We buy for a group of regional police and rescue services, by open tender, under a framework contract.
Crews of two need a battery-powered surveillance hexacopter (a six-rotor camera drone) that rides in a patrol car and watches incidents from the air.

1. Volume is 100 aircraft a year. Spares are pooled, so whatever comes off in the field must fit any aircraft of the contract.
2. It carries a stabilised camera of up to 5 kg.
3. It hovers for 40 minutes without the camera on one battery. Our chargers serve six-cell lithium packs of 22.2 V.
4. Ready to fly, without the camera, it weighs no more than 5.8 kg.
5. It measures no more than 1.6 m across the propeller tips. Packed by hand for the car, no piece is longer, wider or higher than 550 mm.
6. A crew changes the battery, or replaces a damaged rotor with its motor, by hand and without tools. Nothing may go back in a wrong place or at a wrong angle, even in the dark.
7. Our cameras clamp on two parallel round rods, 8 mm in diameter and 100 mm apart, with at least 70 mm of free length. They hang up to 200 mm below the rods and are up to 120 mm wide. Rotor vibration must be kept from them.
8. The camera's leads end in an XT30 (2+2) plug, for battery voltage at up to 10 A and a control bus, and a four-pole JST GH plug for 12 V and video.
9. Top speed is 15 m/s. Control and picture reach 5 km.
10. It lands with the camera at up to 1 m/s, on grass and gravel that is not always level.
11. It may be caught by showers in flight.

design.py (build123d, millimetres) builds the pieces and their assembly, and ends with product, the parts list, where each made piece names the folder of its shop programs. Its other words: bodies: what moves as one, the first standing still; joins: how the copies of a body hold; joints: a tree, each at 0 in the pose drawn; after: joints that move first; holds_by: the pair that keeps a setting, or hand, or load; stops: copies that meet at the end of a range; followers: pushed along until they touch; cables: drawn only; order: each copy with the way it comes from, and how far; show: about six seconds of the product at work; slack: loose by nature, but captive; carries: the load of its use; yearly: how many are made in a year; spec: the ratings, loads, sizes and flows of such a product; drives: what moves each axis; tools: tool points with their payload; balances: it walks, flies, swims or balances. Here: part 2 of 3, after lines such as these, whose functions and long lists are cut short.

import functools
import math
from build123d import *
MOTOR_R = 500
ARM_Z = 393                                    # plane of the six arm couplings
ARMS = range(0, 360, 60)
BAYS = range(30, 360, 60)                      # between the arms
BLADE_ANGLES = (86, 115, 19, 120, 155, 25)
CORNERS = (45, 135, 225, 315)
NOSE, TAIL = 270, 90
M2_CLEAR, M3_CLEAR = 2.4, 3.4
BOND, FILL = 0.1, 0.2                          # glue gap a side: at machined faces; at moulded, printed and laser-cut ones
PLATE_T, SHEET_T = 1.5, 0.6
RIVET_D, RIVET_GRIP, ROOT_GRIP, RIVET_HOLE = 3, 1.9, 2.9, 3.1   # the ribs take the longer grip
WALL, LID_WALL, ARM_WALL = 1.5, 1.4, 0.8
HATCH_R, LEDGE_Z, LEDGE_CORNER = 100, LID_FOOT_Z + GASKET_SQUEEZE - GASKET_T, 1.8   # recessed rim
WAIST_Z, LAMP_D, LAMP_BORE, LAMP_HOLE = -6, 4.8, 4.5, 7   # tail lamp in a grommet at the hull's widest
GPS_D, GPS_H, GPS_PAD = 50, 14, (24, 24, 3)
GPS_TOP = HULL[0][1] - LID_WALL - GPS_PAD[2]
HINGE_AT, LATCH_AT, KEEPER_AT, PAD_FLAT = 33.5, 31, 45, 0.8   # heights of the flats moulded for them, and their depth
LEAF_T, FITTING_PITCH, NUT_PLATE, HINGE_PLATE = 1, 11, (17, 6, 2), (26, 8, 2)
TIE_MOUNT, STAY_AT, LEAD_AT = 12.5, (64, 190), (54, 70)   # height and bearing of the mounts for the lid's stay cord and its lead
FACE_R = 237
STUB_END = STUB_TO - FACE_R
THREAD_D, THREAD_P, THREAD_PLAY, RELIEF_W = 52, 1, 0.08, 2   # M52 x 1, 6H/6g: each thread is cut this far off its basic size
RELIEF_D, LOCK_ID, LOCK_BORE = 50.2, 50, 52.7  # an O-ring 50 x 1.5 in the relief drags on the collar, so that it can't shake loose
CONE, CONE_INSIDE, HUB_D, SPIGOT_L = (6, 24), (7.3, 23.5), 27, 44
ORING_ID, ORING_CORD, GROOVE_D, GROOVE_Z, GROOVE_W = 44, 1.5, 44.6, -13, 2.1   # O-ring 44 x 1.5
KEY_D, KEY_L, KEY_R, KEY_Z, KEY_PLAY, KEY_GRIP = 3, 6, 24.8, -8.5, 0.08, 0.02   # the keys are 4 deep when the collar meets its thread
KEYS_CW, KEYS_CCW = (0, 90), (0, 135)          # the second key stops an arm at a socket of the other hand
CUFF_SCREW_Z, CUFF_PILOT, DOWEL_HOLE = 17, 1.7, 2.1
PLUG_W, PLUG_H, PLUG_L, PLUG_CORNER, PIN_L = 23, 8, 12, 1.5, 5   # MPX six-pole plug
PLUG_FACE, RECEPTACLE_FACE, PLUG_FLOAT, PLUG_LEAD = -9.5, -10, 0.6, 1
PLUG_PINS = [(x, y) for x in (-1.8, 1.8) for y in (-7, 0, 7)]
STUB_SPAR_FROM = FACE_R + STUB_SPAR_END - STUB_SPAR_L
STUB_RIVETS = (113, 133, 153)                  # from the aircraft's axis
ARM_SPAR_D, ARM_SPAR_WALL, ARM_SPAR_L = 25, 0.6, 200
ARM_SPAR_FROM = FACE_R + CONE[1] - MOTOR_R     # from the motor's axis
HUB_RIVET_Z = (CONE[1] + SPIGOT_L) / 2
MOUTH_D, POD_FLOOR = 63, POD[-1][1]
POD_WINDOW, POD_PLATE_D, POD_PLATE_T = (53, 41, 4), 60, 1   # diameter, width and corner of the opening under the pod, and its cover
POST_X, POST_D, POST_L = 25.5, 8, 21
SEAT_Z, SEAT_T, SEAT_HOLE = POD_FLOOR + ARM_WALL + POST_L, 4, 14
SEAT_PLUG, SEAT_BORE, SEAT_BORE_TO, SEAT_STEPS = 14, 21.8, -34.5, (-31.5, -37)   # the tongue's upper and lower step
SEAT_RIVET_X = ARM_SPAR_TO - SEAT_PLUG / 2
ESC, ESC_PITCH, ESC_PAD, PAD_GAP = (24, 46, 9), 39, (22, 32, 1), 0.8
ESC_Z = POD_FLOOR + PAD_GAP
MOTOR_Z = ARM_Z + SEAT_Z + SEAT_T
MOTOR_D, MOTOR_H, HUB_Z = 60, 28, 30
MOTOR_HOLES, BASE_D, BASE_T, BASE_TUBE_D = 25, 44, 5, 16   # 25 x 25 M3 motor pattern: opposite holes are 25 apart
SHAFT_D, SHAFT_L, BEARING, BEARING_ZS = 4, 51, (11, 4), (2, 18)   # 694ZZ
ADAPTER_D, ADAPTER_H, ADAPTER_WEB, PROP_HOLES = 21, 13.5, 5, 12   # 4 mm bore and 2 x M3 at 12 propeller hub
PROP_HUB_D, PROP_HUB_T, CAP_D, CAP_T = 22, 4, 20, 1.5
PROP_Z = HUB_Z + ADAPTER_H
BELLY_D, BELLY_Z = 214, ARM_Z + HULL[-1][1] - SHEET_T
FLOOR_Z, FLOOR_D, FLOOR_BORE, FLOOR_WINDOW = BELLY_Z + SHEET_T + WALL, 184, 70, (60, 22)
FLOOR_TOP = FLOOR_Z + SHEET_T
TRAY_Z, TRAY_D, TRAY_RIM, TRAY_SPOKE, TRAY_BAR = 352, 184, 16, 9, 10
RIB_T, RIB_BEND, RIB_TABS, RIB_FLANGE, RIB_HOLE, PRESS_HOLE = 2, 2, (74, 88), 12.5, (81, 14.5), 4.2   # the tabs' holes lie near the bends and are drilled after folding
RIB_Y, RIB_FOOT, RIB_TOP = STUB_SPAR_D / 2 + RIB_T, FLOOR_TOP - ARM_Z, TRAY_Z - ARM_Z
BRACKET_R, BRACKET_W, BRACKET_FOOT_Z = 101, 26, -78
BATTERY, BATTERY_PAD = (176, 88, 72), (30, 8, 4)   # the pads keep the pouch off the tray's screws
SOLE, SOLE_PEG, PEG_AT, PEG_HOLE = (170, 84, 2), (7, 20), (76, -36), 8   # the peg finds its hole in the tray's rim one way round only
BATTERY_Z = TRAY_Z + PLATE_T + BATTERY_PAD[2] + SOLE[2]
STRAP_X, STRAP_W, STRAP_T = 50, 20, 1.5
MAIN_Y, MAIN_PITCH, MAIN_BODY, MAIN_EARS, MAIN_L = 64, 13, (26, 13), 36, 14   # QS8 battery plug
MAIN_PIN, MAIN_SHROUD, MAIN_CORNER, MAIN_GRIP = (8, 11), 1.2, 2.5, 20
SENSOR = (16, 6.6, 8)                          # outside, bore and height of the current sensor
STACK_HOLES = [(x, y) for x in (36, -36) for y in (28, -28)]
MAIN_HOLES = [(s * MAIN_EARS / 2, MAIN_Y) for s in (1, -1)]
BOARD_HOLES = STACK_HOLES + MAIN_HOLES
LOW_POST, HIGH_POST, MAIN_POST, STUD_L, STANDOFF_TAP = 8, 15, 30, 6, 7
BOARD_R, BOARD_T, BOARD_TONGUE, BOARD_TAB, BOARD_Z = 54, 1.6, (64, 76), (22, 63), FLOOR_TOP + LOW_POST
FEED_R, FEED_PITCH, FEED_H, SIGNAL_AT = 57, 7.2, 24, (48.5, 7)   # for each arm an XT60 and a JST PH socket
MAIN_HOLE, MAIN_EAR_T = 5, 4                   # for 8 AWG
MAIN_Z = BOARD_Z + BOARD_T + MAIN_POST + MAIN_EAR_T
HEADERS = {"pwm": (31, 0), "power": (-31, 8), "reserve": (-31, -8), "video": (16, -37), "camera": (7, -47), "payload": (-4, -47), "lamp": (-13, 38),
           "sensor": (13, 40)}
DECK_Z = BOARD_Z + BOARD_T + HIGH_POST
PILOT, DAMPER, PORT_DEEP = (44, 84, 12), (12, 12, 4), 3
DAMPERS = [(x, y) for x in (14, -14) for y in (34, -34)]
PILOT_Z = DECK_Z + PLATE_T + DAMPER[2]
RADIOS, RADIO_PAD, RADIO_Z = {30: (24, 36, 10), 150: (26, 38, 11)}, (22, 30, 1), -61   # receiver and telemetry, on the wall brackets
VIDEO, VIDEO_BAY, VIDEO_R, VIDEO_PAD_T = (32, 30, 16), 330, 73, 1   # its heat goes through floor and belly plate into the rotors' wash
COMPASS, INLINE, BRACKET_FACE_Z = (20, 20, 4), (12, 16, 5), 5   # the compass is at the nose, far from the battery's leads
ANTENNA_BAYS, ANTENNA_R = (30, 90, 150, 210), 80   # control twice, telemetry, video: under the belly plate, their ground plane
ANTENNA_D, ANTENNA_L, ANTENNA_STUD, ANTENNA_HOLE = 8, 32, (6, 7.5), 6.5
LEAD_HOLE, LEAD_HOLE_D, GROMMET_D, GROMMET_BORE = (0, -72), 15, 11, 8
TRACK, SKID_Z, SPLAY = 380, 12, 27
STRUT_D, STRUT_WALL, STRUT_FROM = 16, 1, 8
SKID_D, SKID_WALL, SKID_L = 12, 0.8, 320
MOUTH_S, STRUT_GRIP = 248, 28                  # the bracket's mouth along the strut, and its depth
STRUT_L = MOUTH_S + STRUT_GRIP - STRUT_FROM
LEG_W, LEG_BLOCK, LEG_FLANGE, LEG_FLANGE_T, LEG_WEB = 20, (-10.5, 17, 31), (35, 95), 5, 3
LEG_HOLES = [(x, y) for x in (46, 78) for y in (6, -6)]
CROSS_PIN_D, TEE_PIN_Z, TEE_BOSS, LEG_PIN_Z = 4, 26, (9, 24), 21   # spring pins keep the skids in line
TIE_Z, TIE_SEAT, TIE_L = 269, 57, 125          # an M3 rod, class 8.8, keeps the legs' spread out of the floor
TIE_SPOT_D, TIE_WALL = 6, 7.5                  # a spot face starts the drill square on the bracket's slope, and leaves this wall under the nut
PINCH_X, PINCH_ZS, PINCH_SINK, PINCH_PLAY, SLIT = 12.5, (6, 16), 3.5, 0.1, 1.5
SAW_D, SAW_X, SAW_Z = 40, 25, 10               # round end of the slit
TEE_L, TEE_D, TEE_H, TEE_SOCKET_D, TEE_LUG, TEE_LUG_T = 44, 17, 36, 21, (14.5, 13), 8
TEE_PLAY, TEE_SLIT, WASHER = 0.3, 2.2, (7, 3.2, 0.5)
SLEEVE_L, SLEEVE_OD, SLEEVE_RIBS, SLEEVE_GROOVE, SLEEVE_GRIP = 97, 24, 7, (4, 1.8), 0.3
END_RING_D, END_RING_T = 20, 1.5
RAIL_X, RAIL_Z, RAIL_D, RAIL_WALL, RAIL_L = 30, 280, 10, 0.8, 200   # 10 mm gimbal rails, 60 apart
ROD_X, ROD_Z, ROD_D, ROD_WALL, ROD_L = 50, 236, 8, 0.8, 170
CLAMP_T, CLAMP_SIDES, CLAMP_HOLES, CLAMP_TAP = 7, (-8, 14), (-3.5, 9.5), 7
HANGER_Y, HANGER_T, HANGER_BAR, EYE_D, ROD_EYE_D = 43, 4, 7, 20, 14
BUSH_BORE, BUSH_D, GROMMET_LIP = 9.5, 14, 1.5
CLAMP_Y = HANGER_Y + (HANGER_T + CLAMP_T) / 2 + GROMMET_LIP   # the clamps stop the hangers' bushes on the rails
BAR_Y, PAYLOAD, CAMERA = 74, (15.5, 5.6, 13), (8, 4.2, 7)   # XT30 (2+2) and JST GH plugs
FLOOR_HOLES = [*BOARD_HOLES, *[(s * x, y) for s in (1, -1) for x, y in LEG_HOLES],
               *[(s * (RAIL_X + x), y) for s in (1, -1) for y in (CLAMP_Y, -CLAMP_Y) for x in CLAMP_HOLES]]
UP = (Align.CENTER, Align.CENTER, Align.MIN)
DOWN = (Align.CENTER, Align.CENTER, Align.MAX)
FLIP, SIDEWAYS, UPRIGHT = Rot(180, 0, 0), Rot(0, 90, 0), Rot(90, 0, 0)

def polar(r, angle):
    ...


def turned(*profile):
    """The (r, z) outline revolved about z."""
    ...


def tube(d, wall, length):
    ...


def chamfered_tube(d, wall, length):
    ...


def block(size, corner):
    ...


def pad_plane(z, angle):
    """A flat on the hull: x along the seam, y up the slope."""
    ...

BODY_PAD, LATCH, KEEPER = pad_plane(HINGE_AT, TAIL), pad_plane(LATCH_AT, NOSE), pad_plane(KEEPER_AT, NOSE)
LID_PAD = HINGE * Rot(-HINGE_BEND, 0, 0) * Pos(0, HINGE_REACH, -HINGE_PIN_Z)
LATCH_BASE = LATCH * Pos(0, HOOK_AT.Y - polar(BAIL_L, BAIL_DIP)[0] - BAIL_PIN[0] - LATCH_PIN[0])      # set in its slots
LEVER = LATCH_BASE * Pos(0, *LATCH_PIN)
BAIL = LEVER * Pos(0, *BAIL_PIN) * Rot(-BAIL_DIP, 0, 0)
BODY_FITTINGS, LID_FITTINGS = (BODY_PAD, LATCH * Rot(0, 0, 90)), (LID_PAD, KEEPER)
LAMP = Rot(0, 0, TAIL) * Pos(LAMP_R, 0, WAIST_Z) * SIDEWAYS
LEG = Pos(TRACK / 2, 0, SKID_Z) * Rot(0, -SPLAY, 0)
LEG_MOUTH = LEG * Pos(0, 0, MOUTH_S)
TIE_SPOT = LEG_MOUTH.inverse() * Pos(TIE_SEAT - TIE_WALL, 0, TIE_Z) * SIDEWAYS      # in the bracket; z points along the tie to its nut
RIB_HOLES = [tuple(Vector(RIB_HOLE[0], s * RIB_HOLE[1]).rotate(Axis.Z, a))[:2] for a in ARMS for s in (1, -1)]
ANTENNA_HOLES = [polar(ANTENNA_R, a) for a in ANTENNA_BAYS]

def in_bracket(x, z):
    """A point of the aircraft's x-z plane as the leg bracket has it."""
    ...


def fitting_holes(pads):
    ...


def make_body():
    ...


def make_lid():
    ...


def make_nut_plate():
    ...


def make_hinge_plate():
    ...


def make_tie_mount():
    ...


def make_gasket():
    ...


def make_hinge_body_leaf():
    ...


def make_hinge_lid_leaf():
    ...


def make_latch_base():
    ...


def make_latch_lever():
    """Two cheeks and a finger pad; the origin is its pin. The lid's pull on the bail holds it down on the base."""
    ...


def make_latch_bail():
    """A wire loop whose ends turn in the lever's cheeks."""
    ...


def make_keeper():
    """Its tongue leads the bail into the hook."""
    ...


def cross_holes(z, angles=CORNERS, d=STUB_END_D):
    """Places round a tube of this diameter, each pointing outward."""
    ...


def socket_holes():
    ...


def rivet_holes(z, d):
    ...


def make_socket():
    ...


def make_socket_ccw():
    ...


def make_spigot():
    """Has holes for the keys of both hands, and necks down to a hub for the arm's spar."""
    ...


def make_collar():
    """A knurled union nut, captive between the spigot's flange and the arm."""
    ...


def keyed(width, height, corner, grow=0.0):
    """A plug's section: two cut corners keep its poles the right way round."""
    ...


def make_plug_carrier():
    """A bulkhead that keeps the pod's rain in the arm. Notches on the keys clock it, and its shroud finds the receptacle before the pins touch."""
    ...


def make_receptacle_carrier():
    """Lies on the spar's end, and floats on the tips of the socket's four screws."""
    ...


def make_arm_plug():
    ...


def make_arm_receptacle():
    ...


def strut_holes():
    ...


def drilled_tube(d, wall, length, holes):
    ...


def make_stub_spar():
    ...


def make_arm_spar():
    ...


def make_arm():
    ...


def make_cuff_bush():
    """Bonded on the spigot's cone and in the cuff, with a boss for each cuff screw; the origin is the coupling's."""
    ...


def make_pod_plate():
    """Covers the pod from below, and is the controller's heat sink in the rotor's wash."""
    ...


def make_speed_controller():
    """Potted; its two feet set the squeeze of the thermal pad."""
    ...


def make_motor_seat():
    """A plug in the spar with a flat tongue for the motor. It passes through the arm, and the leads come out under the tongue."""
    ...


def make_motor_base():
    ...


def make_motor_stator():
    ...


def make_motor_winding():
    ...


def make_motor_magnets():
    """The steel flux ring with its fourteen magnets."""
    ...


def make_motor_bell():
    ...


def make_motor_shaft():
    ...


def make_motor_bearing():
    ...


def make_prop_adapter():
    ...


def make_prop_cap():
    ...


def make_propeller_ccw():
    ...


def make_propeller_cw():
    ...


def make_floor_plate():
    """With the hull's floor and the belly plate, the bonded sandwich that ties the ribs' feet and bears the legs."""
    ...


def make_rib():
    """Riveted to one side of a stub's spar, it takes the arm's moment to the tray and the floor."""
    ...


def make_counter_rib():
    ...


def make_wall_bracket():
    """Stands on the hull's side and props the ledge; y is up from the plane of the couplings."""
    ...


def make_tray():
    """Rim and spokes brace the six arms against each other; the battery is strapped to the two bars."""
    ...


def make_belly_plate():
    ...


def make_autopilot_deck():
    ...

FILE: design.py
def make_power_board():
    width, reach = BOARD_TONGUE
    with BuildPart() as board:
        with BuildSketch() as outline:
            Circle(BOARD_R)
            with Locations((0, reach / 2)):
                Rectangle(width, reach)
            with PolarLocations(BOARD_TAB[1] / 2, len(ARMS)):
                Rectangle(BOARD_TAB[1], BOARD_TAB[0])
            RegularPolygon(RIB_TABS[0] - 1.5, len(ARMS), major_radius=False, rotation=BAYS[0], mode=Mode.INTERSECT)     # passes between the ribs
            fillet(outline.vertices(), 2)
            with Locations(*BOARD_HOLES):
                Circle(1.6, mode=Mode.SUBTRACT)
            with Locations((0, MAIN_Y)), GridLocations(MAIN_PITCH, 0, 2, 1):
                Circle(MAIN_HOLE / 2, mode=Mode.SUBTRACT)
        extrude(amount=BOARD_T)
    return board.part


# ================================================================ legs
def leg_window():
    left, right, top = LEG_BLOCK
    under = BELLY_Z - LEG_FLANGE_T
    with BuildSketch() as window:
        Polygon((left + LEG_WEB, top), (right - LEG_WEB, top), in_bracket(LEG_FLANGE[1] - 3.5, under), in_bracket(LEG_FLANGE[0] + 3.4, under), align=None)
        Polygon(*[in_bracket(*p) for p in ((TIE_SEAT, TIE_Z + 5.5), (TIE_SEAT - 24, TIE_Z + 20), (TIE_SEAT - 24, TIE_Z - 20), (TIE_SEAT, TIE_Z - 20))],
                align=None, mode=Mode.SUBTRACT)     # seat of the tie's nut
        fillet(window.vertices(), 3.5)
    return window.sketch


def leg_outline():
    left, right, top = LEG_BLOCK
    (inner, outer), under = LEG_FLANGE, BELLY_Z - LEG_FLANGE_T
    with BuildSketch() as outline:
        Polygon((left, 0), (right, 0), (right, top), in_bracket(outer, under), in_bracket(outer, BELLY_Z), in_bracket(inner, BELLY_Z), in_bracket(inner, under), align=None)
        fillet(outline.vertices().sort_by_distance((right, top, 0))[0], 6)
        fillet(outline.vertices().group_by(Axis.Y)[0], 2)
    return outline.sketch


def make_leg_bracket():
    """Origin in the mouth of the strut's bore, z up the strut."""
    with BuildPart() as bracket:
        extrude(Plane.XZ * leg_outline(), LEG_W / 2, both=True)
        extrude(Plane.XZ * leg_window(), LEG_W / 2, both=True, mode=Mode.SUBTRACT)
        r = (STRUT_D + PINCH_PLAY) / 2
        add(turned((0, 0), (r + 0.5, 0), (r, 0.5), (r, STRUT_GRIP), (0, STRUT_GRIP)), mode=Mode.SUBTRACT)
        with BuildSketch(Plane.XZ):
            with Locations((SAW_X, 0)):
                SlotCenterToCenter(2 * SAW_Z, SAW_D, rotation=90)
        extrude(amount=SLIT / 2, both=True, mode=Mode.SUBTRACT)
        with Locations(*[Location((PINCH_X, -LEG_W / 2, z), (90, 0, 0)) for z in PINCH_ZS]):       # M3 in the far jaw
            CounterBoreHole(M3_CLEAR / 2, 3, PINCH_SINK, LEG_W / 2)
            Hole(1.5)
        with Locations(*[LEG_MOUTH.inverse() * Pos(x, y, BELLY_Z) for x, y in LEG_HOLES]):          # M3
            Cylinder(1.5, LEG_FLANGE_T + 1, align=DOWN, mode=Mode.SUBTRACT)
        with Locations((0, 0, LEG_PIN_Z)):
            Cylinder(CROSS_PIN_D / 2, LEG_W, rotation=(90, 0, 0), mode=Mode.SUBTRACT)
        with Locations(TIE_SPOT):
            Cylinder(TIE_SPOT_D / 2, TIE_SPOT_D, align=DOWN, mode=Mode.SUBTRACT)
            Cylinder(M3_CLEAR / 2, TIE_WALL + 1, align=UP, mode=Mode.SUBTRACT)
    return bracket.part


def make_strut():
    return drilled_tube(STRUT_D, STRUT_WALL, STRUT_L, strut_holes())


def make_skid():
    return chamfered_tube(SKID_D, SKID_WALL, SKID_L)


def make_tee():
    """Slit from above, so that its two screws pinch both strut and skid; a cross pin keeps it from turning on the strut."""
    y, z = TEE_LUG
    strut = (STRUT_D + TEE_PLAY) / 2
    with BuildPart() as tee:
        Cylinder(TEE_D / 2, TEE_L, rotation=(90, 0, 0))
        add(turned((0, 0), (TEE_D / 2 - 1, 0), (TEE_SOCKET_D / 2, STRUT_FROM - 1), (TEE_SOCKET_D / 2, TEE_H - 1), (TEE_SOCKET_D / 2 - 1, TEE_H), (0, TEE_H)))
        with BuildSketch(Plane.YZ) as web:
            Polygon((-y - 5.5, 0), (y + 5.5, 0), (y + 5.5, z + 3), (strut, z + 12), (-strut, z + 12), (-y - 5.5, z + 3), align=None)
            fillet(web.vertices().group_by(Axis.Y)[1], 4)
        extrude(amount=TEE_LUG_T / 2, both=True)
        with Locations(Pos(0, 0, TEE_PIN_Z) * SIDEWAYS):
            Cylinder(TEE_BOSS[0] / 2, TEE_BOSS[1])
            Cylinder(CROSS_PIN_D / 2, TEE_BOSS[1], mode=Mode.SUBTRACT)
        Cylinder((SKID_D + TEE_PLAY) / 2, TEE_L, rotation=(90, 0, 0), mode=Mode.SUBTRACT)
        add(turned((0, STRUT_FROM), (strut, STRUT_FROM), (strut, TEE_H - 0.5), (strut + 0.5, TEE_H), (0, TEE_H)), mode=Mode.SUBTRACT)
        Box(TEE_SLIT, TEE_L, TEE_H, align=UP, mode=Mode.SUBTRACT)
        with Locations((0, y, z), (0, -y, z)):
            Cylinder(M3_CLEAR / 2, TEE_LUG_T, rotation=(0, 90, 0), mode=Mode.SUBTRACT)
    return tee.part


def make_skid_sleeve():
    width, depth = SLEEVE_GROOVE
    with BuildPart() as sleeve:
        with BuildSketch(Plane.XZ) as section:
            Polygon(((SKID_D - SLEEVE_GRIP) / 2, 0), (SLEEVE_OD / 2, 0), (SLEEVE_OD / 2, SLEEVE_L), ((SKID_D - SLEEVE_GRIP) / 2, SLEEVE_L), align=None)
            fillet(section.vertices().group_by(Axis.X)[-1], 2)
            with Locations((SLEEVE_OD / 2 - depth + width, SLEEVE_L / 2)), GridLocations(0, SLEEVE_L / SLEEVE_RIBS, 1, SLEEVE_RIBS - 1):
                Circle(width, mode=Mode.SUBTRACT)
        revolve(axis=Axis.Z)
    return sleeve.part


def make_end_ring():
    return tube(END_RING_D, (END_RING_D - SKID_D) / 2 - FILL, END_RING_T)


# ================================================================ payload cradle
def clamp_outline():
    left, right = CLAMP_SIDES
    top = BELLY_Z - RAIL_Z
    with BuildSketch() as outline:
        Polygon((left, left), (right, left), (right, top), (left, top), align=None)
        fillet(outline.vertices().sort_by_distance((left, left, 0))[0], -left)
        fillet(outline.vertices().sort_by_distance((right, left, 0))[0], 1)
    return outline.sketch


def make_rail_clamp():
    left, right = CLAMP_SIDES
    top = BELLY_Z - RAIL_Z
    with BuildPart() as clamp:
        extrude(clamp_outline(), CLAMP_T)
        Cylinder((RAIL_D + PINCH_PLAY) / 2, CLAMP_T, align=UP, mode=Mode.SUBTRACT)
        Box(right, SLIT, CLAMP_T, align=(Align.MIN, Align.CENTER, Align.MIN), mode=Mode.SUBTRACT)
        with Locations(Location((CLAMP_HOLES[0], top, CLAMP_T / 2), (90, 0, 0))):          # M3, blind
            Cylinder(1.5, CLAMP_TAP, align=UP, mode=Mode.SUBTRACT)
            Cylinder(1.25, CLAMP_TAP + 2, align=UP, mode=Mode.SUBTRACT)
        with Locations(Location((CLAMP_HOLES[1], 0, CLAMP_T / 2), (90, 0, 0))):            # M3 above the slit, clear below
            Cylinder(1.5, top, align=DOWN, mode=Mode.SUBTRACT)
            Cylinder(M3_CLEAR / 2, -left, align=UP, mode=Mode.SUBTRACT)
    return clamp.part


def make_rail():
    return chamfered_tube(RAIL_D, RAIL_WALL, RAIL_L)


def make_cradle_rod():
    return chamfered_tube(ROD_D, ROD_WALL, ROD_L)


def make_hanger():
    """An arch that hangs from both rails and spreads to the cradle rods."""
    drop = ROD_Z - RAIL_Z
    with BuildLine() as leg:
        ThreePointArc((RAIL_X, 0), (RAIL_X + 4, 0.55 * drop), (ROD_X, drop))
    with BuildPart() as hanger:
        with BuildSketch() as outline:
            SlotArc(leg.line.edge(), HANGER_BAR)
            with Locations((RAIL_X, 0)):
                Circle(EYE_D / 2)
            with Locations((ROD_X, drop)):
                Circle(ROD_EYE_D / 2)
            mirror(about=Plane.YZ)
            with Locations((0, -4)):
                Rectangle(2 * RAIL_X, HANGER_BAR)
            with Locations((RAIL_X, 0), (-RAIL_X, 0)):
                Circle(BUSH_D / 2, mode=Mode.SUBTRACT)
            with Locations((ROD_X, drop), (-ROD_X, drop)):
                Circle(ROD_D / 2 + BOND, mode=Mode.SUBTRACT)
        extrude(amount=HANGER_T)
    return hanger.part


def make_cross_bar():
    with BuildPart() as bar:
        with BuildSketch() as outline:
            Rectangle(2 * ROD_X, HANGER_BAR - 1)
            with GridLocations(2 * ROD_X, 0, 2, 1):
                Circle(ROD_EYE_D / 2)
            fillet([v for v in outline.vertices() if abs(v.X) < ROD_X and abs(v.Y) > 1], 4)
            with GridLocations(2 * ROD_X, 0, 2, 1):
                Circle(ROD_D / 2 + BOND, mode=Mode.SUBTRACT)
        extrude(amount=HANGER_T)
    return bar.part


def grommet(bore, d, panel):
    lip = d / 2 + 1
    return turned((bore / 2, -GROMMET_LIP), (lip - 0.7, -GROMMET_LIP), (lip, -0.8), (lip, 0), (d / 2, 0), (d / 2, panel), (lip, panel), (lip, panel + 0.8),
                  (lip - 0.7, panel + GROMMET_LIP), (bore / 2, panel + GROMMET_LIP))


# ================================================================ other bought parts
def make_battery():
    with BuildPart() as battery:
        add(block(BATTERY, 7))
        fillet(battery.edges().filter_by(Plane.XY), 3)
    return battery.part


def make_battery_sole():
    """Bonded under the pack, whose underside is the origin. If the pack is turned round, the peg stands on the tray's rim and keeps the lid open."""
    d, length = SOLE_PEG
    with BuildPart() as sole:
        with Locations((0, 0, -SOLE[2])):
            add(block(SOLE, 7))
        with Locations((*PEG_AT, -SOLE[2])):
            Cylinder(d / 2 + 2, BATTERY_PAD[2] - 1, align=DOWN)
            Cylinder(d / 2, length, align=DOWN)
        chamfer(sole.edges().group_by(Axis.Z)[0], 1)
    return sole.part


def make_strap():
    width, low, high = BATTERY[1], TRAY_Z - BATTERY_Z, BATTERY[2]
    with BuildPart() as strap:
        with BuildSketch(Plane.YZ):
            with Locations((0, (low + high) / 2)):
                RectangleRounded(width + 2 * STRAP_T, high - low + 2 * STRAP_T, STRAP_T + 0.5)
                RectangleRounded(width, high - low, 0.5, mode=Mode.SUBTRACT)
        extrude(amount=STRAP_W / 2, both=True)
    return strap.part


def main_section(z, play=0.0):
    return Pos(0, 0, z) * keyed(*[size - 2 * MAIN_SHROUD for size in MAIN_BODY], MAIN_CORNER, -play)


def make_battery_plug():
    """The aircraft's half, dead when parted: its pins stand inside a shroud."""
    d, length = MAIN_PIN
    with BuildPart() as plug:
        with Locations((0, 0, -MAIN_L)):
            add(block((*MAIN_BODY, 2 * MAIN_L), 1.5))
        with BuildSketch():
            RectangleRounded(MAIN_EARS + 8, MAIN_BODY[1], 3)
            with GridLocations(MAIN_EARS, 0, 2, 1):
                Circle(M3_CLEAR / 2, mode=Mode.SUBTRACT)
        extrude(amount=-MAIN_EAR_T)
        extrude(main_section(MAIN_L), -length - 1, mode=Mode.SUBTRACT)
        with Locations((0, 0, MAIN_L - 1)), GridLocations(MAIN_PITCH, 0, 2, 1):
            Cylinder(d / 2, length, align=DOWN)
    return plug.part


def make_battery_socket():
    """The pack's half, always live: its contacts lie deep in the housing."""
    d, length = MAIN_PIN
    with BuildPart() as part:
        add(block((*MAIN_BODY, MAIN_GRIP), 1.5))
        extrude(main_section(0, 0.1), -length - 0.5)
        with GridLocations(MAIN_PITCH, 0, 2, 1):
            Cylinder(d / 2, length + 1, align=DOWN, mode=Mode.SUBTRACT)
    return part.part


def make_antenna():
    (stud, length), r = ANTENNA_STUD, ANTENNA_D / 2
    with BuildPart() as antenna:
        add(turned((0, -ANTENNA_L), (r - 1, -ANTENNA_L), (r, -3), (stud / 2, -3), (stud / 2, length), (0, length)))
        fillet(antenna.edges().sort_by(Axis.Z)[0], 2)
        with BuildSketch():
            RegularPolygon(5, 6, major_radius=False)
        extrude(amount=-3)
    return antenna.part


def case(size, ports):
    """An electronics case with a row of sockets in each long side."""
    with BuildPart() as part:
        add(block(size, 3))
        chamfer(part.faces().sort_by(Axis.Z)[-1].edges(), 1)
        with Locations((0, 0, size[2] / 2)), GridLocations(size[0], 14, 2, ports):
            Box(2 * PORT_DEEP, 10, 4.2, mode=Mode.SUBTRACT)
    return part.part


def make_satellite_receiver():
    return turned((0, -GPS_H), (GPS_D / 2 - 2, -GPS_H), (GPS_D / 2, 2 - GPS_H), (GPS_D / 2, -0.5), (GPS_D / 2 - 0.5, 0), (0, 0))


def make_lamp():
    with BuildPart() as lamp:
        Cylinder(2.9, 1, align=UP)
        Cylinder(LAMP_D / 2, 4.8, align=UP)
        fillet(lamp.edges().sort_by(Axis.Z)[-1], 2)
        Box(3, 0.5, 4, align=DOWN)
    return lamp.part


def standoff(length, stud):
    with BuildPart() as post:
        with BuildSketch():
            RegularPolygon(2.5, 6, major_radius=False)
        extrude(amount=length)
        Cylinder(1.5, min(length - 1.5, STANDOFF_TAP) if stud else length, align=UP, mode=Mode.SUBTRACT)
        if stud:
            with Locations((0, 0, length)):
                Cylinder(1.5, STUD_L, align=UP)
    return post.part


def screw(d, length, *head, key=2.0, deep=1.3):
    """A screw with this (r, z) outline of its head, and a hexagon socket."""
    tip, top = 0.12 * d, head[-1][1]
    with BuildPart() as part:
        add(turned((0, -length), (d / 2 - tip, -length), (d / 2, tip - length), *head, (0, top)))
        with BuildSketch(Plane.XY.offset(top)):
            RegularPolygon(key / 2, 6, major_radius=False)
        extrude(amount=-deep, mode=Mode.SUBTRACT)
    return part.part


def cap_screw(length):      # ISO 4762 M3
    return screw(3, length, (1.5, 0), (2.75, 0), (2.75, 2.7), (2.5, 3), key=2.5, deep=1.6)


def button_screw(length):   # ISO 7380 M3
    return screw(3, length, (1.5, 0), (2.85, 0), (2.85, 0.25), (2.6, 0.66), (2, 1.25), (1.25, 1.65), deep=1)


def pan_screw(length):      # ISO 7045 M2
    return screw(2, length, (1, 0), (2, 0), (2, 0.72), (1.7, 1.25), (1.2, 1.6), key=1.3, deep=0.9)


def tapping_screw(length):  # 2.2, pan head
    with BuildPart() as part:
        add(turned((0, -length), (0.2, -length), (1.1, 1.8 - length), (1.1, 0), (2.1, 0), (2.1, 1.05), (1.4, 1.83), (0, 1.83)))
        with Locations((0, 0, 1.83)), PolarLocations(0, 2, 0, 180):
            Box(2.2, 0.5, 1, align=DOWN, mode=Mode.SUBTRACT)
    return part.part


def make_rivet(grip=RIVET_GRIP):        # as set
    r, dome = RIVET_D / 2, ((2.6, 0), (2.2, 0.9), (1.3, 1.55), (0, 1.8))
    return turned(*[(x, -grip - z) for x, z in dome[::-1]], (r, -grip), (r, 0), *dome)


def spring_pin(length):     # ISO 8752, drawn closed as it sits
    r, half = CROSS_PIN_D / 2, length / 2
    return turned((r - 0.8, -half), (r - 0.3, -half), (r, 0.7 - half), (r, half - 0.7), (r - 0.3, half), (r - 0.8, half))


def make_antenna_nut():     # ISO 4035 M6
    with BuildPart() as nut:
        with BuildSketch():
            RegularPolygon(5, 6, major_radius=False)
            Circle(ANTENNA_STUD[0] / 2, mode=Mode.SUBTRACT)
        extrude(amount=3.2)
    return nut.part


def make_lock_nut():        # ISO 10511 M3
    with BuildPart() as nut:
        with BuildSketch():
            RegularPolygon(2.75, 6, major_radius=False)
        extrude(amount=2.4)
        Cylinder(2.5, 4, align=UP)
        Hole(1.5)
    return nut.part


def o_ring(bore):
    with BuildPart() as ring:
        Torus((bore + ORING_CORD) / 2, ORING_CORD / 2)
    return ring.part


def make_key_pin():
    r = KEY_D / 2
    return turned((0, 0), (r - 0.3, 0), (r, 0.3), (r, KEY_L - 0.3), (r - 0.3, KEY_L), (0, KEY_L))


# ================================================================ places
SHELL = Pos(0, 0, ARM_Z)
COUPLINGS = [Rot(0, 0, a) * Pos(FACE_R, 0, ARM_Z) * SIDEWAYS for a in ARMS]
KEYS = [c * Rot(0, 0, a) for c, keys in zip(COUPLINGS, 3 * (KEYS_CW, KEYS_CCW)) for a in keys]
ROOTS = [SHELL * Rot(0, 0, a) for a in ARMS]
PODS = [r * Pos(MOTOR_R, 0, 0) for r in ROOTS]
STUB_SPARS = [r * Pos(STUB_SPAR_FROM, 0, 0) * SIDEWAYS for r in ROOTS]
STUB_RIVET_AT = [r * h for r in ROOTS for y in (1, -1) for h in [Pos(x, y * RIB_Y, 0) * Rot(-90 * y, 0, 0) for x in STUB_RIVETS]]
ARM_RIVET_AT = [c * h for c in COUPLINGS for h in rivet_holes(HUB_RIVET_Z, HUB_D) + rivet_holes(SEAT_RIVET_X + MOTOR_R - FACE_R, ARM_SPAR_D)]
PRESS_NUTS = [Pos(x, y, 0) * end for x, y in RIB_HOLES for end in (Pos(0, 0, FLOOR_TOP + RIB_T), Pos(0, 0, TRAY_Z - RIB_T) * FLIP)]
MOTORS = [Rot(0, 0, a) * Pos(MOTOR_R, 0, MOTOR_Z) for a in ARMS]
ROTORS = [Pos(*polar(MOTOR_R, a), MOTOR_Z) * Rot(0, 0, b) for a, b in zip(ARMS, BLADE_ANGLES)]
SIDES = [Rot(0, 0, 0), Rot(0, 0, 180)]
SKID_ENDS = [s * Pos(TRACK / 2, 0, SKID_Z) * Rot(e * 90, 0, 0) * Pos(0, 0, SKID_L / 2) for s in SIDES for e in (1, -1)]
CLAMPS = [s * Pos(RAIL_X, y + CLAMP_T / 2, RAIL_Z) * UPRIGHT for s in SIDES for y in (CLAMP_Y, -CLAMP_Y)]
HANGERS = [Pos(0, y + HANGER_T / 2, RAIL_Z) * UPRIGHT for y in (HANGER_Y, -HANGER_Y)]
BRACKETS = {a: SHELL * Rot(0, 0, a) * Pos(BRACKET_R, 0, 0) * Plane.YZ.location for a in BAYS}
RADIO_AT = {a: BRACKETS[a] * Pos(0, RADIO_Z) * Rot(0, 180, 0) for a in RADIOS}
COMPASS_AT, INLINE_AT = (BRACKETS[a] * Pos(0, BRACKET_FACE_Z) * Rot(0, 180, 0) for a in (NOSE, TAIL))
VIDEO_AT = Rot(0, 0, VIDEO_BAY) * Pos(VIDEO_R, 0, FLOOR_TOP)
HINGE_PLATES, NUT_PLATES = ([SHELL * pad * Pos(0, 0, -wall - NUT_PLATE[2]) for pad, wall in zip(pads, (WALL, LID_WALL))] for pads in zip(BODY_FITTINGS, LID_FITTINGS))
TIE_MOUNTS = [SHELL * pad_plane(*place) * Pos(0, 0, PAD_FLAT - LID_WALL - FILL) * FLIP for place in (STAY_AT, LEAD_AT)]
LID_SCREWS = [SHELL * hole for hole in fitting_holes(BODY_FITTINGS + LID_FITTINGS)]
POSTS = [p * Pos(s * POST_X, 0) for p in PODS for s in (1, -1)]
TEE_SCREWS = [s * LEG * Pos(0, e * TEE_LUG[0], TEE_LUG[1]) * SIDEWAYS for s in SIDES for e in (1, -1)]
PAYLOAD_PLUG = Pos(8, -BAR_Y - (HANGER_T + PAYLOAD[1]) / 2, ROD_Z - 5)      # on the front bar, mating downward
CAMERA_PLUG = Pos(-8, -BAR_Y - (HANGER_T + CAMERA[1]) / 2, ROD_Z - 3.5)

if __name__ == "__main__":
    arm, spigot, collar, cuff_bush, socket_cw, socket_ccw = make_arm(), make_spigot(), make_collar(), make_cuff_bush(), make_socket(), make_socket_ccw()
    plug, receptacle, plug_carrier, receptacle_carrier = make_arm_plug(), make_arm_receptacle(), make_plug_carrier(), make_receptacle_carrier()
    seal, lock_ring, key_pin, rivet, root_rivet = o_ring(ORING_ID), o_ring(LOCK_ID), make_key_pin(), make_rivet(), make_rivet(ROOT_GRIP)
    stub_spar, arm_spar, rib, counter_rib, seat = make_stub_spar(), make_arm_spar(), make_rib(), make_counter_rib(), make_motor_seat()
    pod_plate, controller, thermal_pad, spacer = make_pod_plate(), make_speed_controller(), block(ESC_PAD, 2), tube(POST_D, (POST_D - M3_CLEAR) / 2, POST_L)
    base, stator, winding, bearing = make_motor_base(), make_motor_stator(), make_motor_winding(), make_motor_bearing()
    bell, magnets, shaft = make_motor_bell(), make_motor_magnets(), make_motor_shaft()
    adapter, cap, clockwise, anticlockwise = make_prop_adapter(), make_prop_cap(), make_propeller_cw(), make_propeller_ccw()
    wall_bracket, strap, battery_pad = make_wall_bracket(), make_strap(), block(BATTERY_PAD, 1)
    bracket, strut, tee, skid, sleeve, end_ring = make_leg_bracket(), make_strut(), make_tee(), make_skid(), make_skid_sleeve(), make_end_ring()
    tee_pin, leg_pin = spring_pin(TEE_BOSS[1]), spring_pin(LEG_W)
    clamp, rail, hanger, rod, bar = make_rail_clamp(), make_rail(), make_hanger(), make_cradle_rod(), make_cross_bar()
    bush, low_post, high_post, main_post = grommet(BUSH_BORE, BUSH_D, HANGER_T), standoff(LOW_POST, True), standoff(HIGH_POST, False), standoff(MAIN_POST, False)
    damper, radio_pad, antenna, antenna_nut = block(DAMPER, 1), block(RADIO_PAD, 2), make_antenna(), make_antenna_nut()
    nut_plate, hinge_plate, tie_mount, lock_nut = make_nut_plate(), make_hinge_plate(), make_tie_mount(), make_lock_nut()
    washer = tube(WASHER[0], (WASHER[0] - WASHER[1]) / 2, WASHER[2])
    press_nut = turned((1.5, -0.9), (PRESS_HOLE / 2, -0.9), (PRESS_HOLE / 2, 0), (3.15, 0), (3.15, 1.5), (1.5, 1.5))
    pan5, pan10, tapping = pan_screw(5), pan_screw(10), tapping_screw(6.5)
    button6, button8, button12, button30 = button_screw(6), button_screw(8), button_screw(12), button_screw(30)
    cap10, cap14, cap16 = cap_screw(10), cap_screw(14), cap_screw(16)
    assembly = Compound(children=[
        SHELL * make_body(),  # Body-1
        SHELL * make_lid(),  # Lid-1

        SHELL * Pos(0, 0, LEDGE_Z) * make_gasket(),  # Gasket-1
        SHELL * BODY_PAD * make_hinge_body_leaf(),  # Hinge body leaf-1
        SHELL * LID_PAD * make_hinge_lid_leaf(),  # Hinge lid leaf-1
        SHELL * LATCH_BASE * make_latch_base(),  # Latch base-1
        SHELL * LEVER * make_latch_lever(),  # Latch lever-1
        SHELL * BAIL * make_latch_bail(),  # Latch bail-1
        SHELL * KEEPER * make_keeper(),  # Keeper-1
        *[p * nut_plate for p in NUT_PLATES],  # Nut plate
        *[p * hinge_plate for p in HINGE_PLATES],  # Hinge plate
        *[p * tie_mount for p in TIE_MOUNTS],  # Tie mount
        *[p * Pos(0, 0, LEAF_T) * pan5 for p in LID_SCREWS],  # Fitting screw
        SHELL * LAMP * grommet(LAMP_BORE, LAMP_HOLE, WALL),  # Lamp grommet-1
        SHELL * LAMP * Pos(0, 0, -GROMMET_LIP - 1) * make_lamp(),  # Tail lamp-1
        SHELL * Pos(0, 0, GPS_TOP) * block(GPS_PAD, 4),  # Satellite pad-1
        SHELL * Pos(0, 0, GPS_TOP) * make_satellite_receiver(),  # Satellite receiver-1

        Pos(0, 0, FLOOR_Z) * make_floor_plate(),  # Floor plate-1
        *[p * stub_spar for p in STUB_SPARS],  # Stub spar
        *[r * Pos(0, RIB_Y, 0) * UPRIGHT * rib for r in ROOTS],  # Rib
        *[r * Pos(0, -RIB_Y, 0) * UPRIGHT * counter_rib for r in ROOTS],  # Counter rib
        *[p * root_rivet for p in STUB_RIVET_AT],  # Root rivet
        *[p * rivet for p in ARM_RIVET_AT],  # Rivet
        *[p * press_nut for p in PRESS_NUTS],  # Press nut
        *[Pos(x, y, BELLY_Z) * FLIP * button8 for x, y in RIB_HOLES],  # Rib screw
        *[p * wall_bracket for p in BRACKETS.values()],  # Wall bracket
        Pos(0, 0, TRAY_Z) * make_tray(),  # Tray-1
        *[Pos(x, y, TRAY_Z + PLATE_T) * button6 for x, y in RIB_HOLES],  # Tray screw
        *[Pos(s * STRAP_X, t * (BATTERY[1] / 2 - 6), TRAY_Z + PLATE_T) * battery_pad for s in (1, -1) for t in (1, -1)],  # Battery pad
        Pos(0, 0, BATTERY_Z) * make_battery_sole(),  # Battery sole-1
        Pos(0, 0, BATTERY_Z) * make_battery(),  # Battery-1
        *[Pos(x, 0, BATTERY_Z) * strap for x in (STRAP_X, -STRAP_X)],  # Battery strap
        Pos(0, MAIN_Y, MAIN_Z) * make_battery_plug(),  # Battery plug-1
        Pos(0, MAIN_Y, MAIN_Z + MAIN_L) * make_battery_socket(),  # Battery socket-1
        Pos(MAIN_PITCH / 2, MAIN_Y, MAIN_Z - MAIN_L - SENSOR[2]) * tube(SENSOR[0], (SENSOR[0] - SENSOR[1]) / 2, SENSOR[2]),  # Current sensor-1
        *[Pos(x, y, BOARD_Z + BOARD_T) * main_post for x, y in MAIN_HOLES],  # Socket standoff
        *[Pos(x, y, MAIN_Z) * button8 for x, y in MAIN_HOLES],  # Ear screw
        *[Pos(x, y, FLOOR_TOP) * low_post for x, y in BOARD_HOLES],  # Board standoff
        *[Pos(x, y, BELLY_Z) * FLIP * button8 for x, y in BOARD_HOLES],  # Belly screw
        Pos(0, 0, BOARD_Z) * make_power_board(),  # Power board-1
        *[Pos(x, y, BOARD_Z + BOARD_T) * high_post for x, y in STACK_HOLES],  # Deck standoff
        Pos(0, 0, DECK_Z) * make_autopilot_deck(),  # Autopilot deck-1
        *[Pos(x, y, DECK_Z + PLATE_T) * button6 for x, y in STACK_HOLES],  # Deck screw
        *[Pos(x, y, DECK_Z + PLATE_T) * damper for x, y in DAMPERS],  # Damper
        Pos(0, 0, PILOT_Z) * case(PILOT, 5),  # Autopilot-1
        COMPASS_AT * block(COMPASS, 2),  # Compass-1
        INLINE_AT * block(INLINE, 1),  # Satellite socket-1
        *[p * radio_pad for p in RADIO_AT.values()],  # Radio pad
        RADIO_AT[30] * Pos(0, 0, RADIO_PAD[2]) * case(RADIOS[30], 2),  # Receiver-1
        RADIO_AT[150] * Pos(0, 0, RADIO_PAD[2]) * case(RADIOS[150], 2),  # Telemetry radio-1
        VIDEO_AT * block((*VIDEO[:2], VIDEO_PAD_T), 3),  # Video pad-1
        VIDEO_AT * Pos(0, 0, VIDEO_PAD_T) * case(VIDEO, 1),  # Video transmitter-1
        *[Pos(x, y, BELLY_Z) * antenna for x, y in ANTENNA_HOLES],  # Antenna
        *[Pos(x, y, FLOOR_TOP) * antenna_nut for x, y in ANTENNA_HOLES],  # Antenna nut

        *[c * socket_cw for c in COUPLINGS[0::2]],  # Socket
        *[c * socket_ccw for c in COUPLINGS[1::2]],  # Socket CCW
        *[c * h * pan10 for c in COUPLINGS for h in socket_holes()],  # Socket screw
        *[c * receptacle_carrier for c in COUPLINGS],  # Receptacle carrier
        *[c * plug_carrier for c in COUPLINGS],  # Plug carrier
        *[c * receptacle for c in COUPLINGS],  # Arm receptacle
        *[c * plug for c in COUPLINGS],  # Arm plug
        *[c * spigot for c in COUPLINGS],  # Spigot
        *[p * Pos(KEY_R - KEY_L, 0, KEY_Z) * SIDEWAYS * key_pin for p in KEYS],  # Key pin
        *[c * Pos(0, 0, GROOVE_Z) * seal for c in COUPLINGS],  # Coupling seal
        *[c * Pos(0, 0, STUB_END + 1 + RELIEF_W / 2) * lock_ring for c in COUPLINGS],  # Lock ring
        *[c * collar for c in COUPLINGS],  # Collar
        *[c * h * tapping for c in COUPLINGS for h in cross_holes(CUFF_SCREW_Z)],  # Cuff screw
        *[c * cuff_bush for c in COUPLINGS],  # Cuff bush
        *[p * Pos(ARM_SPAR_FROM, 0, 0) * SIDEWAYS * arm_spar for p in PODS],  # Arm spar
        *[p * arm for p in PODS],  # Arm
        *[p * Pos(0, 0, POD_FLOOR - POD_PLATE_T) * pod_plate for p in PODS],  # Pod plate
        *[p * Pos(0, 0, ESC_Z) * controller for p in PODS],  # Speed controller
        *[p * Pos(0, 0, POD_FLOOR) * thermal_pad for p in PODS],  # Thermal pad
        *[p * Pos(0, s * ESC_PITCH / 2, POD_FLOOR - POD_PLATE_T) * FLIP * pan5 for p in PODS for s in (1, -1)],  # Controller screw
        *[p * seat for p in PODS],  # Motor seat
        *[p * Pos(0, 0, SEAT_Z - POST_L) * spacer for p in POSTS],  # Pod spacer
        *[p * Pos(0, 0, POD_FLOOR - POD_PLATE_T) * FLIP * button30 for p in POSTS],  # Pod screw
        *[p * Pos(*polar(MOTOR_HOLES / 2, c), SEAT_Z) * FLIP * button8 for p in PODS for c in CORNERS],  # Motor screw
        *[m * base for m in MOTORS],  # Motor base
        *[m * stator for m in MOTORS],  # Motor stator
        *[m * winding for m in MOTORS],  # Motor winding
        *[m * Pos(0, 0, z) * bearing for m in MOTORS for z in BEARING_ZS],  # Motor bearing
        *[r * bell for r in ROTORS],  # Motor bell
        *[r * magnets for r in ROTORS],  # Motor magnets
        *[r * shaft for r in ROTORS],  # Motor shaft
        *[r * Pos(0, 0, HUB_Z) * adapter for r in ROTORS],  # Prop adapter
        *[r * Pos(0, s * PROP_HOLES / 2, HUB_Z + ADAPTER_WEB) * cap10 for r in ROTORS for s in (1, -1)],  # Adapter screw
        *[r * Pos(0, 0, PROP_Z) * clockwise for r in ROTORS[0::2]],  # Propeller CW
        *[r * Pos(0, 0, PROP_Z) * anticlockwise for r in ROTORS[1::2]],  # Propeller CCW
        *[r * Pos(0, 0, PROP_Z + PROP_HUB_T) * cap for r in ROTORS],  # Prop cap
        *[r * Pos(s * PROP_HOLES / 2, 0, PROP_Z + PROP_HUB_T + CAP_T) * button12 for r in ROTORS for s in (1, -1)],  # Prop screw

        Pos(0, 0, BELLY_Z) * make_belly_plate(),  # Belly plate-1
        Pos(*LEAD_HOLE, BELLY_Z) * grommet(GROMMET_BORE, GROMMET_D, SHEET_T),  # Lead grommet-1
        *[Pos(x, y, FLOOR_TOP) * button8 for x, y in FLOOR_HOLES[len(BOARD_HOLES):]],  # Floor screw
        *[s * LEG_MOUTH * bracket for s in SIDES],  # Leg bracket
        *[s * LEG_MOUTH * Pos(PINCH_X, PINCH_SINK - LEG_W / 2, z) * UPRIGHT * cap16 for s in SIDES for z in PINCH_ZS],  # Pinch screw
        *[s * LEG_MOUTH * Pos(0, 0, LEG_PIN_Z) * UPRIGHT * leg_pin for s in SIDES],  # Leg pin
        Pos(TIE_L / 2, 0, TIE_Z) * SIDEWAYS * turned((0, -TIE_L), (1.5, -TIE_L), (1.5, 0), (0, 0)),  # Leg tie-1
        *[s * Pos(TIE_SEAT, 0, TIE_Z) * SIDEWAYS * lock_nut for s in SIDES],  # Tie nut
        *[s * LEG * Pos(0, 0, STRUT_FROM) * strut for s in SIDES],  # Strut
        *[s * LEG * tee for s in SIDES],  # Tee
        *[s * LEG * Pos(0, 0, TEE_PIN_Z) * SIDEWAYS * tee_pin for s in SIDES],  # Tee pin
        *[p * end * Pos(0, 0, TEE_LUG_T / 2) * washer for end in (Rot(0, 0, 0), FLIP) for p in TEE_SCREWS],  # Tee washer
        *[p * Pos(0, 0, TEE_LUG_T / 2 + WASHER[2]) * cap14 for p in TEE_SCREWS],  # Tee screw
        *[p * FLIP * Pos(0, 0, TEE_LUG_T / 2 + WASHER[2]) * lock_nut for p in TEE_SCREWS],  # Tee nut
        *[p * Pos(0, 0, -SKID_L) * skid for p in SKID_ENDS[::2]],  # Skid
        *[p * Pos(0, 0, -END_RING_T - SLEEVE_L) * sleeve for p in SKID_ENDS],  # Skid sleeve
        *[p * Pos(0, 0, z - END_RING_T) * end_ring for p in SKID_ENDS for z in (-END_RING_T - SLEEVE_L, 0)],  # End ring
        *[c * clamp for c in CLAMPS],  # Rail clamp
        *[c * Pos(CLAMP_HOLES[1], CLAMP_SIDES[0], CLAMP_T / 2) * UPRIGHT * cap16 for c in CLAMPS],  # Clamp screw
        *[s * Pos(RAIL_X, RAIL_L / 2, RAIL_Z) * UPRIGHT * rail for s in SIDES],  # Rail
        *[h * hanger for h in HANGERS],  # Hanger
        *[h * Pos(x, 0, 0) * bush for h in HANGERS for x in (RAIL_X, -RAIL_X)],  # Hanger bush
        *[s * Pos(ROD_X, ROD_L / 2, ROD_Z) * UPRIGHT * rod for s in SIDES],  # Cradle rod
        *[Pos(0, y + HANGER_T / 2, ROD_Z) * UPRIGHT * bar for y in (BAR_Y, -BAR_Y)],  # Cross bar
        PAYLOAD_PLUG * block(PAYLOAD, 1.5),  # Payload plug-1
        CAMERA_PLUG * block(CAMERA, 0.5),  # Camera plug-1
    ])


# ================================================================ product
def named(piece, *numbers):
    return [f"{piece}-{n}" for n in numbers]


def every(piece, count):
    return named(piece, *range(1, count + 1))


def share(piece, k, each):
    """The copies of arm, leg or clamp k (from 1) where each has several."""
    return named(piece, *range((k - 1) * each + 1, k * each + 1))


def at(place, *point):
    return [round(v, 3) for v in (place * Pos(*point)).position]


def way(place, *direction):
    return [round(v, 5) for v in (Rot(*place.orientation) * Pos(*direction)).position.normalized()]


def put(copies, direction=(0, 0, 1), travel=200):
    return {"put": [copies] if isinstance(copies, str) else copies, "from": list(direction), "travel": travel}


def moved(copy, *moves):
    return {"put": [copy], "path": [[round(v, 3) for v in move] for move in moves]}


def lowered(copies, *moves):
    """Comes down through the hatch, and then makes these moves backwards."""
    return moved(copies, *moves, (0, 0, 200))


def made(folder, material, finish, **more):
    return {"folder": folder, "material": material, "finish": finish, **more}


def bought(name, finish, material, grams, **more):
    return {"bought": name, "finish": finish, "material": material, "grams": grams, **more}


def thread(d, pitch, start, end, male=False):
    return {"male": male, "d": d, "pitch": pitch, "from": list(start), "to": list(end)}


def lead(d, finish, place, *stations, body="frame"):
    """A cable through (point, direction) stations given in the frame place."""
    return {"d": d, "finish": finish, "through": [[body, at(place, *p), way(place, *w)] for p, w in stations]}


SIX = range(1, 7)
PROPELLERS = [f"Propeller {'CW' if k % 2 else 'CCW'}-{(k + 1) // 2}" for k in SIX]
SOCKETS = [f"Socket{'' if k % 2 else ' CCW'}-{(k + 1) // 2}" for k in SIX]
ORIGIN = Location()
X, Y, Z, BACK, LEFT, BELOW = (1, 0, 0), (0, 1, 0), (0, 0, 1), (-1, 0, 0), (0, -1, 0), (0, 0, -1)
RED, BLACK, WHITE = "#c0281e rubber", "black rubber", "#d8d8d0 rubber"
BOARD_TOP = BOARD_Z + BOARD_T
HEADER_TOP, PILOT_PORT = BOARD_TOP + 5, PILOT_Z + PILOT[2] / 2


def chain(first, *more):
    """One cable from stretches that are given in several frames."""
    return {**first, "through": [station for part in (first, *more) for station in part["through"]]}


def twist(path, side, d=3.2, turns=4, steps=8):
    """Stations of one lead of a pair that is twisted about the path, short of its two ends."""
    first, last = 24 / path.length, 1 - 22 / path.length

    def point(k):
        t = first + (last - first) * k / (turns * steps)
        return path @ t + Vector(0, side * (d + 0.1) / 2, 0).rotate(Axis((0, 0, 0), path % t), 360 * k / steps)

    return [(tuple(point(k)), tuple(point(k + 0.01) - point(k - 0.01))) for k in range(turns * steps + 1)]


def arm_leads(k):
    """Power and signal from the board, round the tray's rim and through both spars, with slack to lower the controller; and three phases to the motor.
    In the hull the power leads are twisted, to keep their field from the compass."""
    root, pod, level, rim, bend = Rot(0, 0, ARMS[k - 1]), PODS[k - 1], BOARD_TOP + FEED_H + 11, TRAY_D / 2 + 6.5, 10.9
    inner, outer, port = FACE_R + RECEPTACLE_FACE - PLUG_L, FACE_R + PLUG_FACE + PLUG_L - MOTOR_R, ESC_Z + ESC[2] / 2 + 1
    path = FilletPolyline((FEED_R, 0, BOARD_TOP + FEED_H), (FEED_R, 0, level), (rim, 0, level), (rim, 0, ARM_Z), (inner, 0, ARM_Z), radius=bend).wire()
    r, y = SIGNAL_AT
    signal = (((r, y, BOARD_TOP + 6), Z), ((r, y, level - bend), Z), ((r + bend, y, level), X), ((rim - bend, y, level), X), ((rim, y, level + bend), Z),
              ((rim, y, ARM_Z - bend), Z), ((rim + 20, y / 2, ARM_Z + y), X), ((inner - 25, 0, ARM_Z + y), X))
    leads = []
    for d, finish, side in ((3.2, RED, 1), (3.2, BLACK, -1), (1.6, WHITE, 0)):
        pin = side * PLUG_PINS[-1][1]
        route = (((FEED_R, side * FEED_PITCH / 2, BOARD_TOP + FEED_H), Z), ((FEED_R + bend, side * FEED_PITCH / 3, level), X), *twist(path, side)) if side else signal
        leads.append(lead(d, finish, root, *route, ((inner, pin, ARM_Z), X)))
        s, z, wide = (1 if pin > 0 else -1), (-4.5 if pin else -8), (0 if pin else 3)
        leads.append(lead(d, finish, pod, ((outer, pin, 0), X), ((outer + 30, 0.7 * pin, -2), X), ((SEAT_STEPS[1] - 6, s * (5.5 - wide), z), X), ((-POST_X, s * 7.5, z), (1, s * 0.4, 0)),
                          ((0, s * 22, z - 1), (1, s * 0.5, 0)), ((21, s * (28 + wide), -9), X), ((31.5 + wide, s * 18, -12), (0, -s, -0.3)),
                          ((21, s * (7.5 - wide), port), BACK), ((ESC[0] / 2, s * (7.5 - wide), port), BACK)))
    for finish, x in ((RED, -4), (BLACK, 0), ("#e0b020 rubber", 4)):
        high, end = SEAT_Z + SEAT_T + 2.7, ESC[1] / 2
        leads.append(lead(2.4, finish, pod, ((x, end, port), Y), ((x, end + 3, port), Y), ((x, end + 3 + (high - port) / 2, (port + high) / 2), Z),
                          ((x, end + 3, high), LEFT), ((x, math.sqrt((BASE_D / 2) ** 2 - x ** 2), high), LEFT)))
    return leads


def battery_leads():
    """The pack's two leads run side by side, so that their fields cancel."""
    leads, top, d, bend, entry = [], MAIN_Z + MAIN_L + MAIN_GRIP, 6.3, MAIN_Y - BATTERY[1] / 2, STRAP_X + STRAP_W
    for s, finish, rise in ((1, RED, bend), (-1, BLACK, bend + d + 0.2)):
        x = s * MAIN_PITCH / 2
        leads.append(lead(d, finish, ORIGIN, ((x, MAIN_Y, top), Z), ((x + rise, MAIN_Y, top + rise), X), ((entry - bend, MAIN_Y, top + rise), X), ((entry, BATTERY[1] / 2, top + rise), LEFT)))
        leads.append(lead(d, finish, ORIGIN, ((x, MAIN_Y, MAIN_Z - MAIN_L), BELOW), ((x, MAIN_Y, BOARD_TOP), BELOW)))
    return leads


def header(name, *stations, d=1.6, finish=RED):
    return lead(d, finish, ORIGIN, ((*HEADERS[name], HEADER_TOP), Z), *stations)


def pilot_port(s, y):
    return (s * (PILOT[0] / 2 - PORT_DEEP), y, PILOT_PORT), (-s, 0, 0)


def pilot_leads():
    """Throttle lines, two supplies, the current sensor, the tail lamp, the compass, and the fixed half of the satellite receiver's lead."""
    leads = [header(name, ((*HEADERS[name], PILOT_PORT - 9), Z), pilot_port(s, y), d=2, finish=WHITE) for name, s, y in (("pwm", 1, 0), ("power", -1, 0), ("reserve", -1, -14))]
    sensor, compass, inline = MAIN_Z - MAIN_L - SENSOR[2] + 1, at(COMPASS_AT, 0, -COMPASS[1] / 2, 2), at(INLINE_AT, 0, -INLINE[1] / 2, 2.5)
    return [*leads, header("sensor", ((11, 47, sensor - 1), Y), ((MAIN_PITCH / 2, MAIN_Y - SENSOR[0] / 2, sensor), Y), finish=WHITE),
            header("lamp", ((-17, 46, 323), (-0.6, 1, 0)), ((-23.5, 59, 327), Y), ((-18.5, 71, 330), (0.8, 1, 0)), ((-13, 88, 337), (0, 1, 0.6)), ((-18, 107, 360), (0, 0.4, 1)),
                   ((-9, 111, ARM_Z + WAIST_Z - 4), (1, 0, 0.6)), (at(SHELL * LAMP, 0, 0, -GROMMET_LIP - 5), Y)),
            lead(2, BLACK, ORIGIN, (compass, BELOW), ((0, -97, TRAY_Z + 2), BELOW), ((0, -87, TRAY_Z - 8), Y), ((-6, -56, PILOT_PORT + 9), (-0.3, 1, 0)),
                 ((-20, -43, PILOT_PORT + 9), BACK), ((-31, -36, PILOT_PORT + 4), (0, 1, -0.45)), pilot_port(-1, -28)),
            lead(2.5, BLACK, ORIGIN, (inline, BELOW), ((3, 97, TRAY_Z), BELOW), ((10, 78, PILOT_PORT + 4), (0.8, -1, 0)), ((17.5, 66, PILOT_PORT + 11), (0, -1, 0)),
                 ((14, 51, PILOT_PORT + 10), LEFT), ((22, 43, PILOT_PORT + 9), (1, 0, -0.2)), ((30.5, 35.5, PILOT_PORT + 4), (0, -1, -0.45)), pilot_port(1, 28))]


def radio_leads():
    """Each radio's data lead and its coaxial cables, and the video transmitter's supply."""
    leads, stud = [], BELLY_Z + ANTENNA_STUD[1]
    ends = {a: lead(1.2, BLACK, ORIGIN, ((x, y, stud + 1), BELOW), ((x, y, stud), BELOW)) for a, (x, y) in zip(ANTENNA_BAYS, ANTENNA_HOLES)}

    def across(angle, turn, z, start=RIB_Y):     # inside a pair of ribs
        return lead(1.2, BLACK, Rot(0, 0, angle), *[((RIB_TABS[0] - 3.5, turn * y, z), (0, turn, 0)) for y in (-start, RIB_Y)])

    for angle, s in ((30, 1), (150, -1)):
        place, (width, _, height) = RADIO_AT[angle], RADIOS[angle]
        x, z = s * width / 2, RADIO_PAD[2] + height / 2
        leads.append(chain(lead(1.6, BLACK, place, ((x - s * PORT_DEEP, 7, z), (s, 0, 0)), ((x + 6 * s, 8, z + 6), Z), ((x / 2, 9, 36), Z)), lead(1.6, BLACK, ORIGIN, pilot_port(s, 14))))
        leads.append(chain(lead(1.2, BLACK, place, ((x - s * PORT_DEEP, -7, z), (s, 0, 0)), ((x + 5 * s, -7, z + 5), Z), ((x / 2, -7, BRACKET_R - ANTENNA_R), (-s, 0, 0))), ends[angle]))
    place, x = RADIO_AT[30], -RADIOS[30][0] / 2
    leads.append(chain(lead(1.2, BLACK, place, ((x + PORT_DEEP, -7, 6), BACK), ((x - 5, -7, 11), Z)), across(ARMS[1], 1, BOARD_TOP + 7), ends[TAIL]))
    side = -VIDEO[1] / 2
    leads.append(chain(lead(1.2, BLACK, VIDEO_AT, ((-1, side, 6), LEFT)), across(ARMS[5], -1, FLOOR_TOP + 6, 14), lead(1.2, BLACK, ORIGIN, ((0, -62, FLOOR_TOP + 6), BACK)),
                       across(ARMS[4], -1, BOARD_TOP + 4), ends[210]))
    return [*leads, chain(header("video", ((23, -36, HEADER_TOP + 6), X), ((36, -36, HEADER_TOP + 3), (1, 0.3, -0.3))), lead(1.6, RED, VIDEO_AT, ((-VIDEO[0] / 2, -3, 13), X)))]


def payload_leads():
    """Battery volts and the control bus to the payload plug; 12 V and the picture at the camera plug. Each is clipped to the front bar."""
    hx, hy = LEAD_HOLE

    def down(dx, dy, plug, height, x):
        return (((hx + dx, hy + dy, FLOOR_TOP + 8), BELOW), ((hx + dx, hy + dy, BELLY_Z - 8), BELOW), (at(plug, x, 0, height), BELOW))

    px, py = HEADERS["payload"]
    return [lead(3.2, RED, ORIGIN, ((px, py, BOARD_TOP + 17), Z), ((px + 2, (py + hy) / 2, BOARD_TOP + 28), LEFT), ((hx + 1.5, hy - 1, BOARD_TOP + 16), BELOW),
                 *down(1.5, -1, PAYLOAD_PLUG, PAYLOAD[2], -3)),
            lead(1.6, WHITE, ORIGIN, ((PILOT[0] / 2, -28, PILOT_PORT), X), ((28, -35, PILOT_PORT), LEFT), ((8, -62, BOARD_TOP + 20), (-0.6, -1, -0.6)), *down(1.5, 2, PAYLOAD_PLUG, PAYLOAD[2], 4)),
            header("camera", ((4, -56, HEADER_TOP + 7), (-0.4, -1, 0)), *down(-1.5, 1.5, CAMERA_PLUG, CAMERA[2], -2)),
            chain(lead(1.6, BLACK, VIDEO_AT, ((0, -VIDEO[1] / 2, 13), LEFT)), lead(1.6, BLACK, Rot(0, 0, ARMS[5]), *[((RIB_TABS[0] - 5, y, BOARD_TOP + 5), LEFT) for y in (12, -RIB_Y)]),
                  lead(1.6, BLACK, ORIGIN, ((5, -77.5, BOARD_TOP + 5), BACK), *down(-1.7, -1.3, CAMERA_PLUG, CAMERA[2], 2)))]


def lid_leads():
    """The satellite receiver's lead, tied to the lid and slack to its socket above the tray; and the stay cord, from a wall bracket, which is taut when the lid is open."""
    stay_mount, lead_mount = TIE_MOUNTS
    gps_z, out = ARM_Z + GPS_TOP - GPS_H + 4, (*polar(1, LEAD_AT[1]), 0)
    satellite = chain(lead(2.5, BLACK, ORIGIN, ((*polar(GPS_D / 2, LEAD_AT[1]), gps_z), out), (at(lead_mount, 0, 0, 4.5), way(lead_mount, *Y)), body="lid"),
                      lead(2.5, BLACK, ORIGIN, ((20, 84, 430), (-1, -0.3, -0.6)), ((-20, 68, 418), BACK), ((-32, 78, 418), Y), ((-10, 92, 421), (1, 0.3, 0)),
                           (at(INLINE_AT, 0, INLINE[1] / 2, 2.5), BELOW)))
    stay = chain(lead(1.5, WHITE, SHELL * Rot(0, 0, BAYS[2]), ((BRACKET_R + 1, -4, 26), BACK), ((96, -8, 36), Z)),
                 lead(1.5, WHITE, ORIGIN, ((-50, 50, ARM_Z + 44), (1, -0.4, 0)), ((-6, 20, ARM_Z + 44), LEFT), ((-30, -4, ARM_Z + 49), (-1, -0.3, 0.4)),
                      (at(stay_mount, 0, 0, 3.9), way(stay_mount, *Y)), body="lid"))
    return [satellite, stay]


def times(direction, length):
    return [length * v for v in direction]
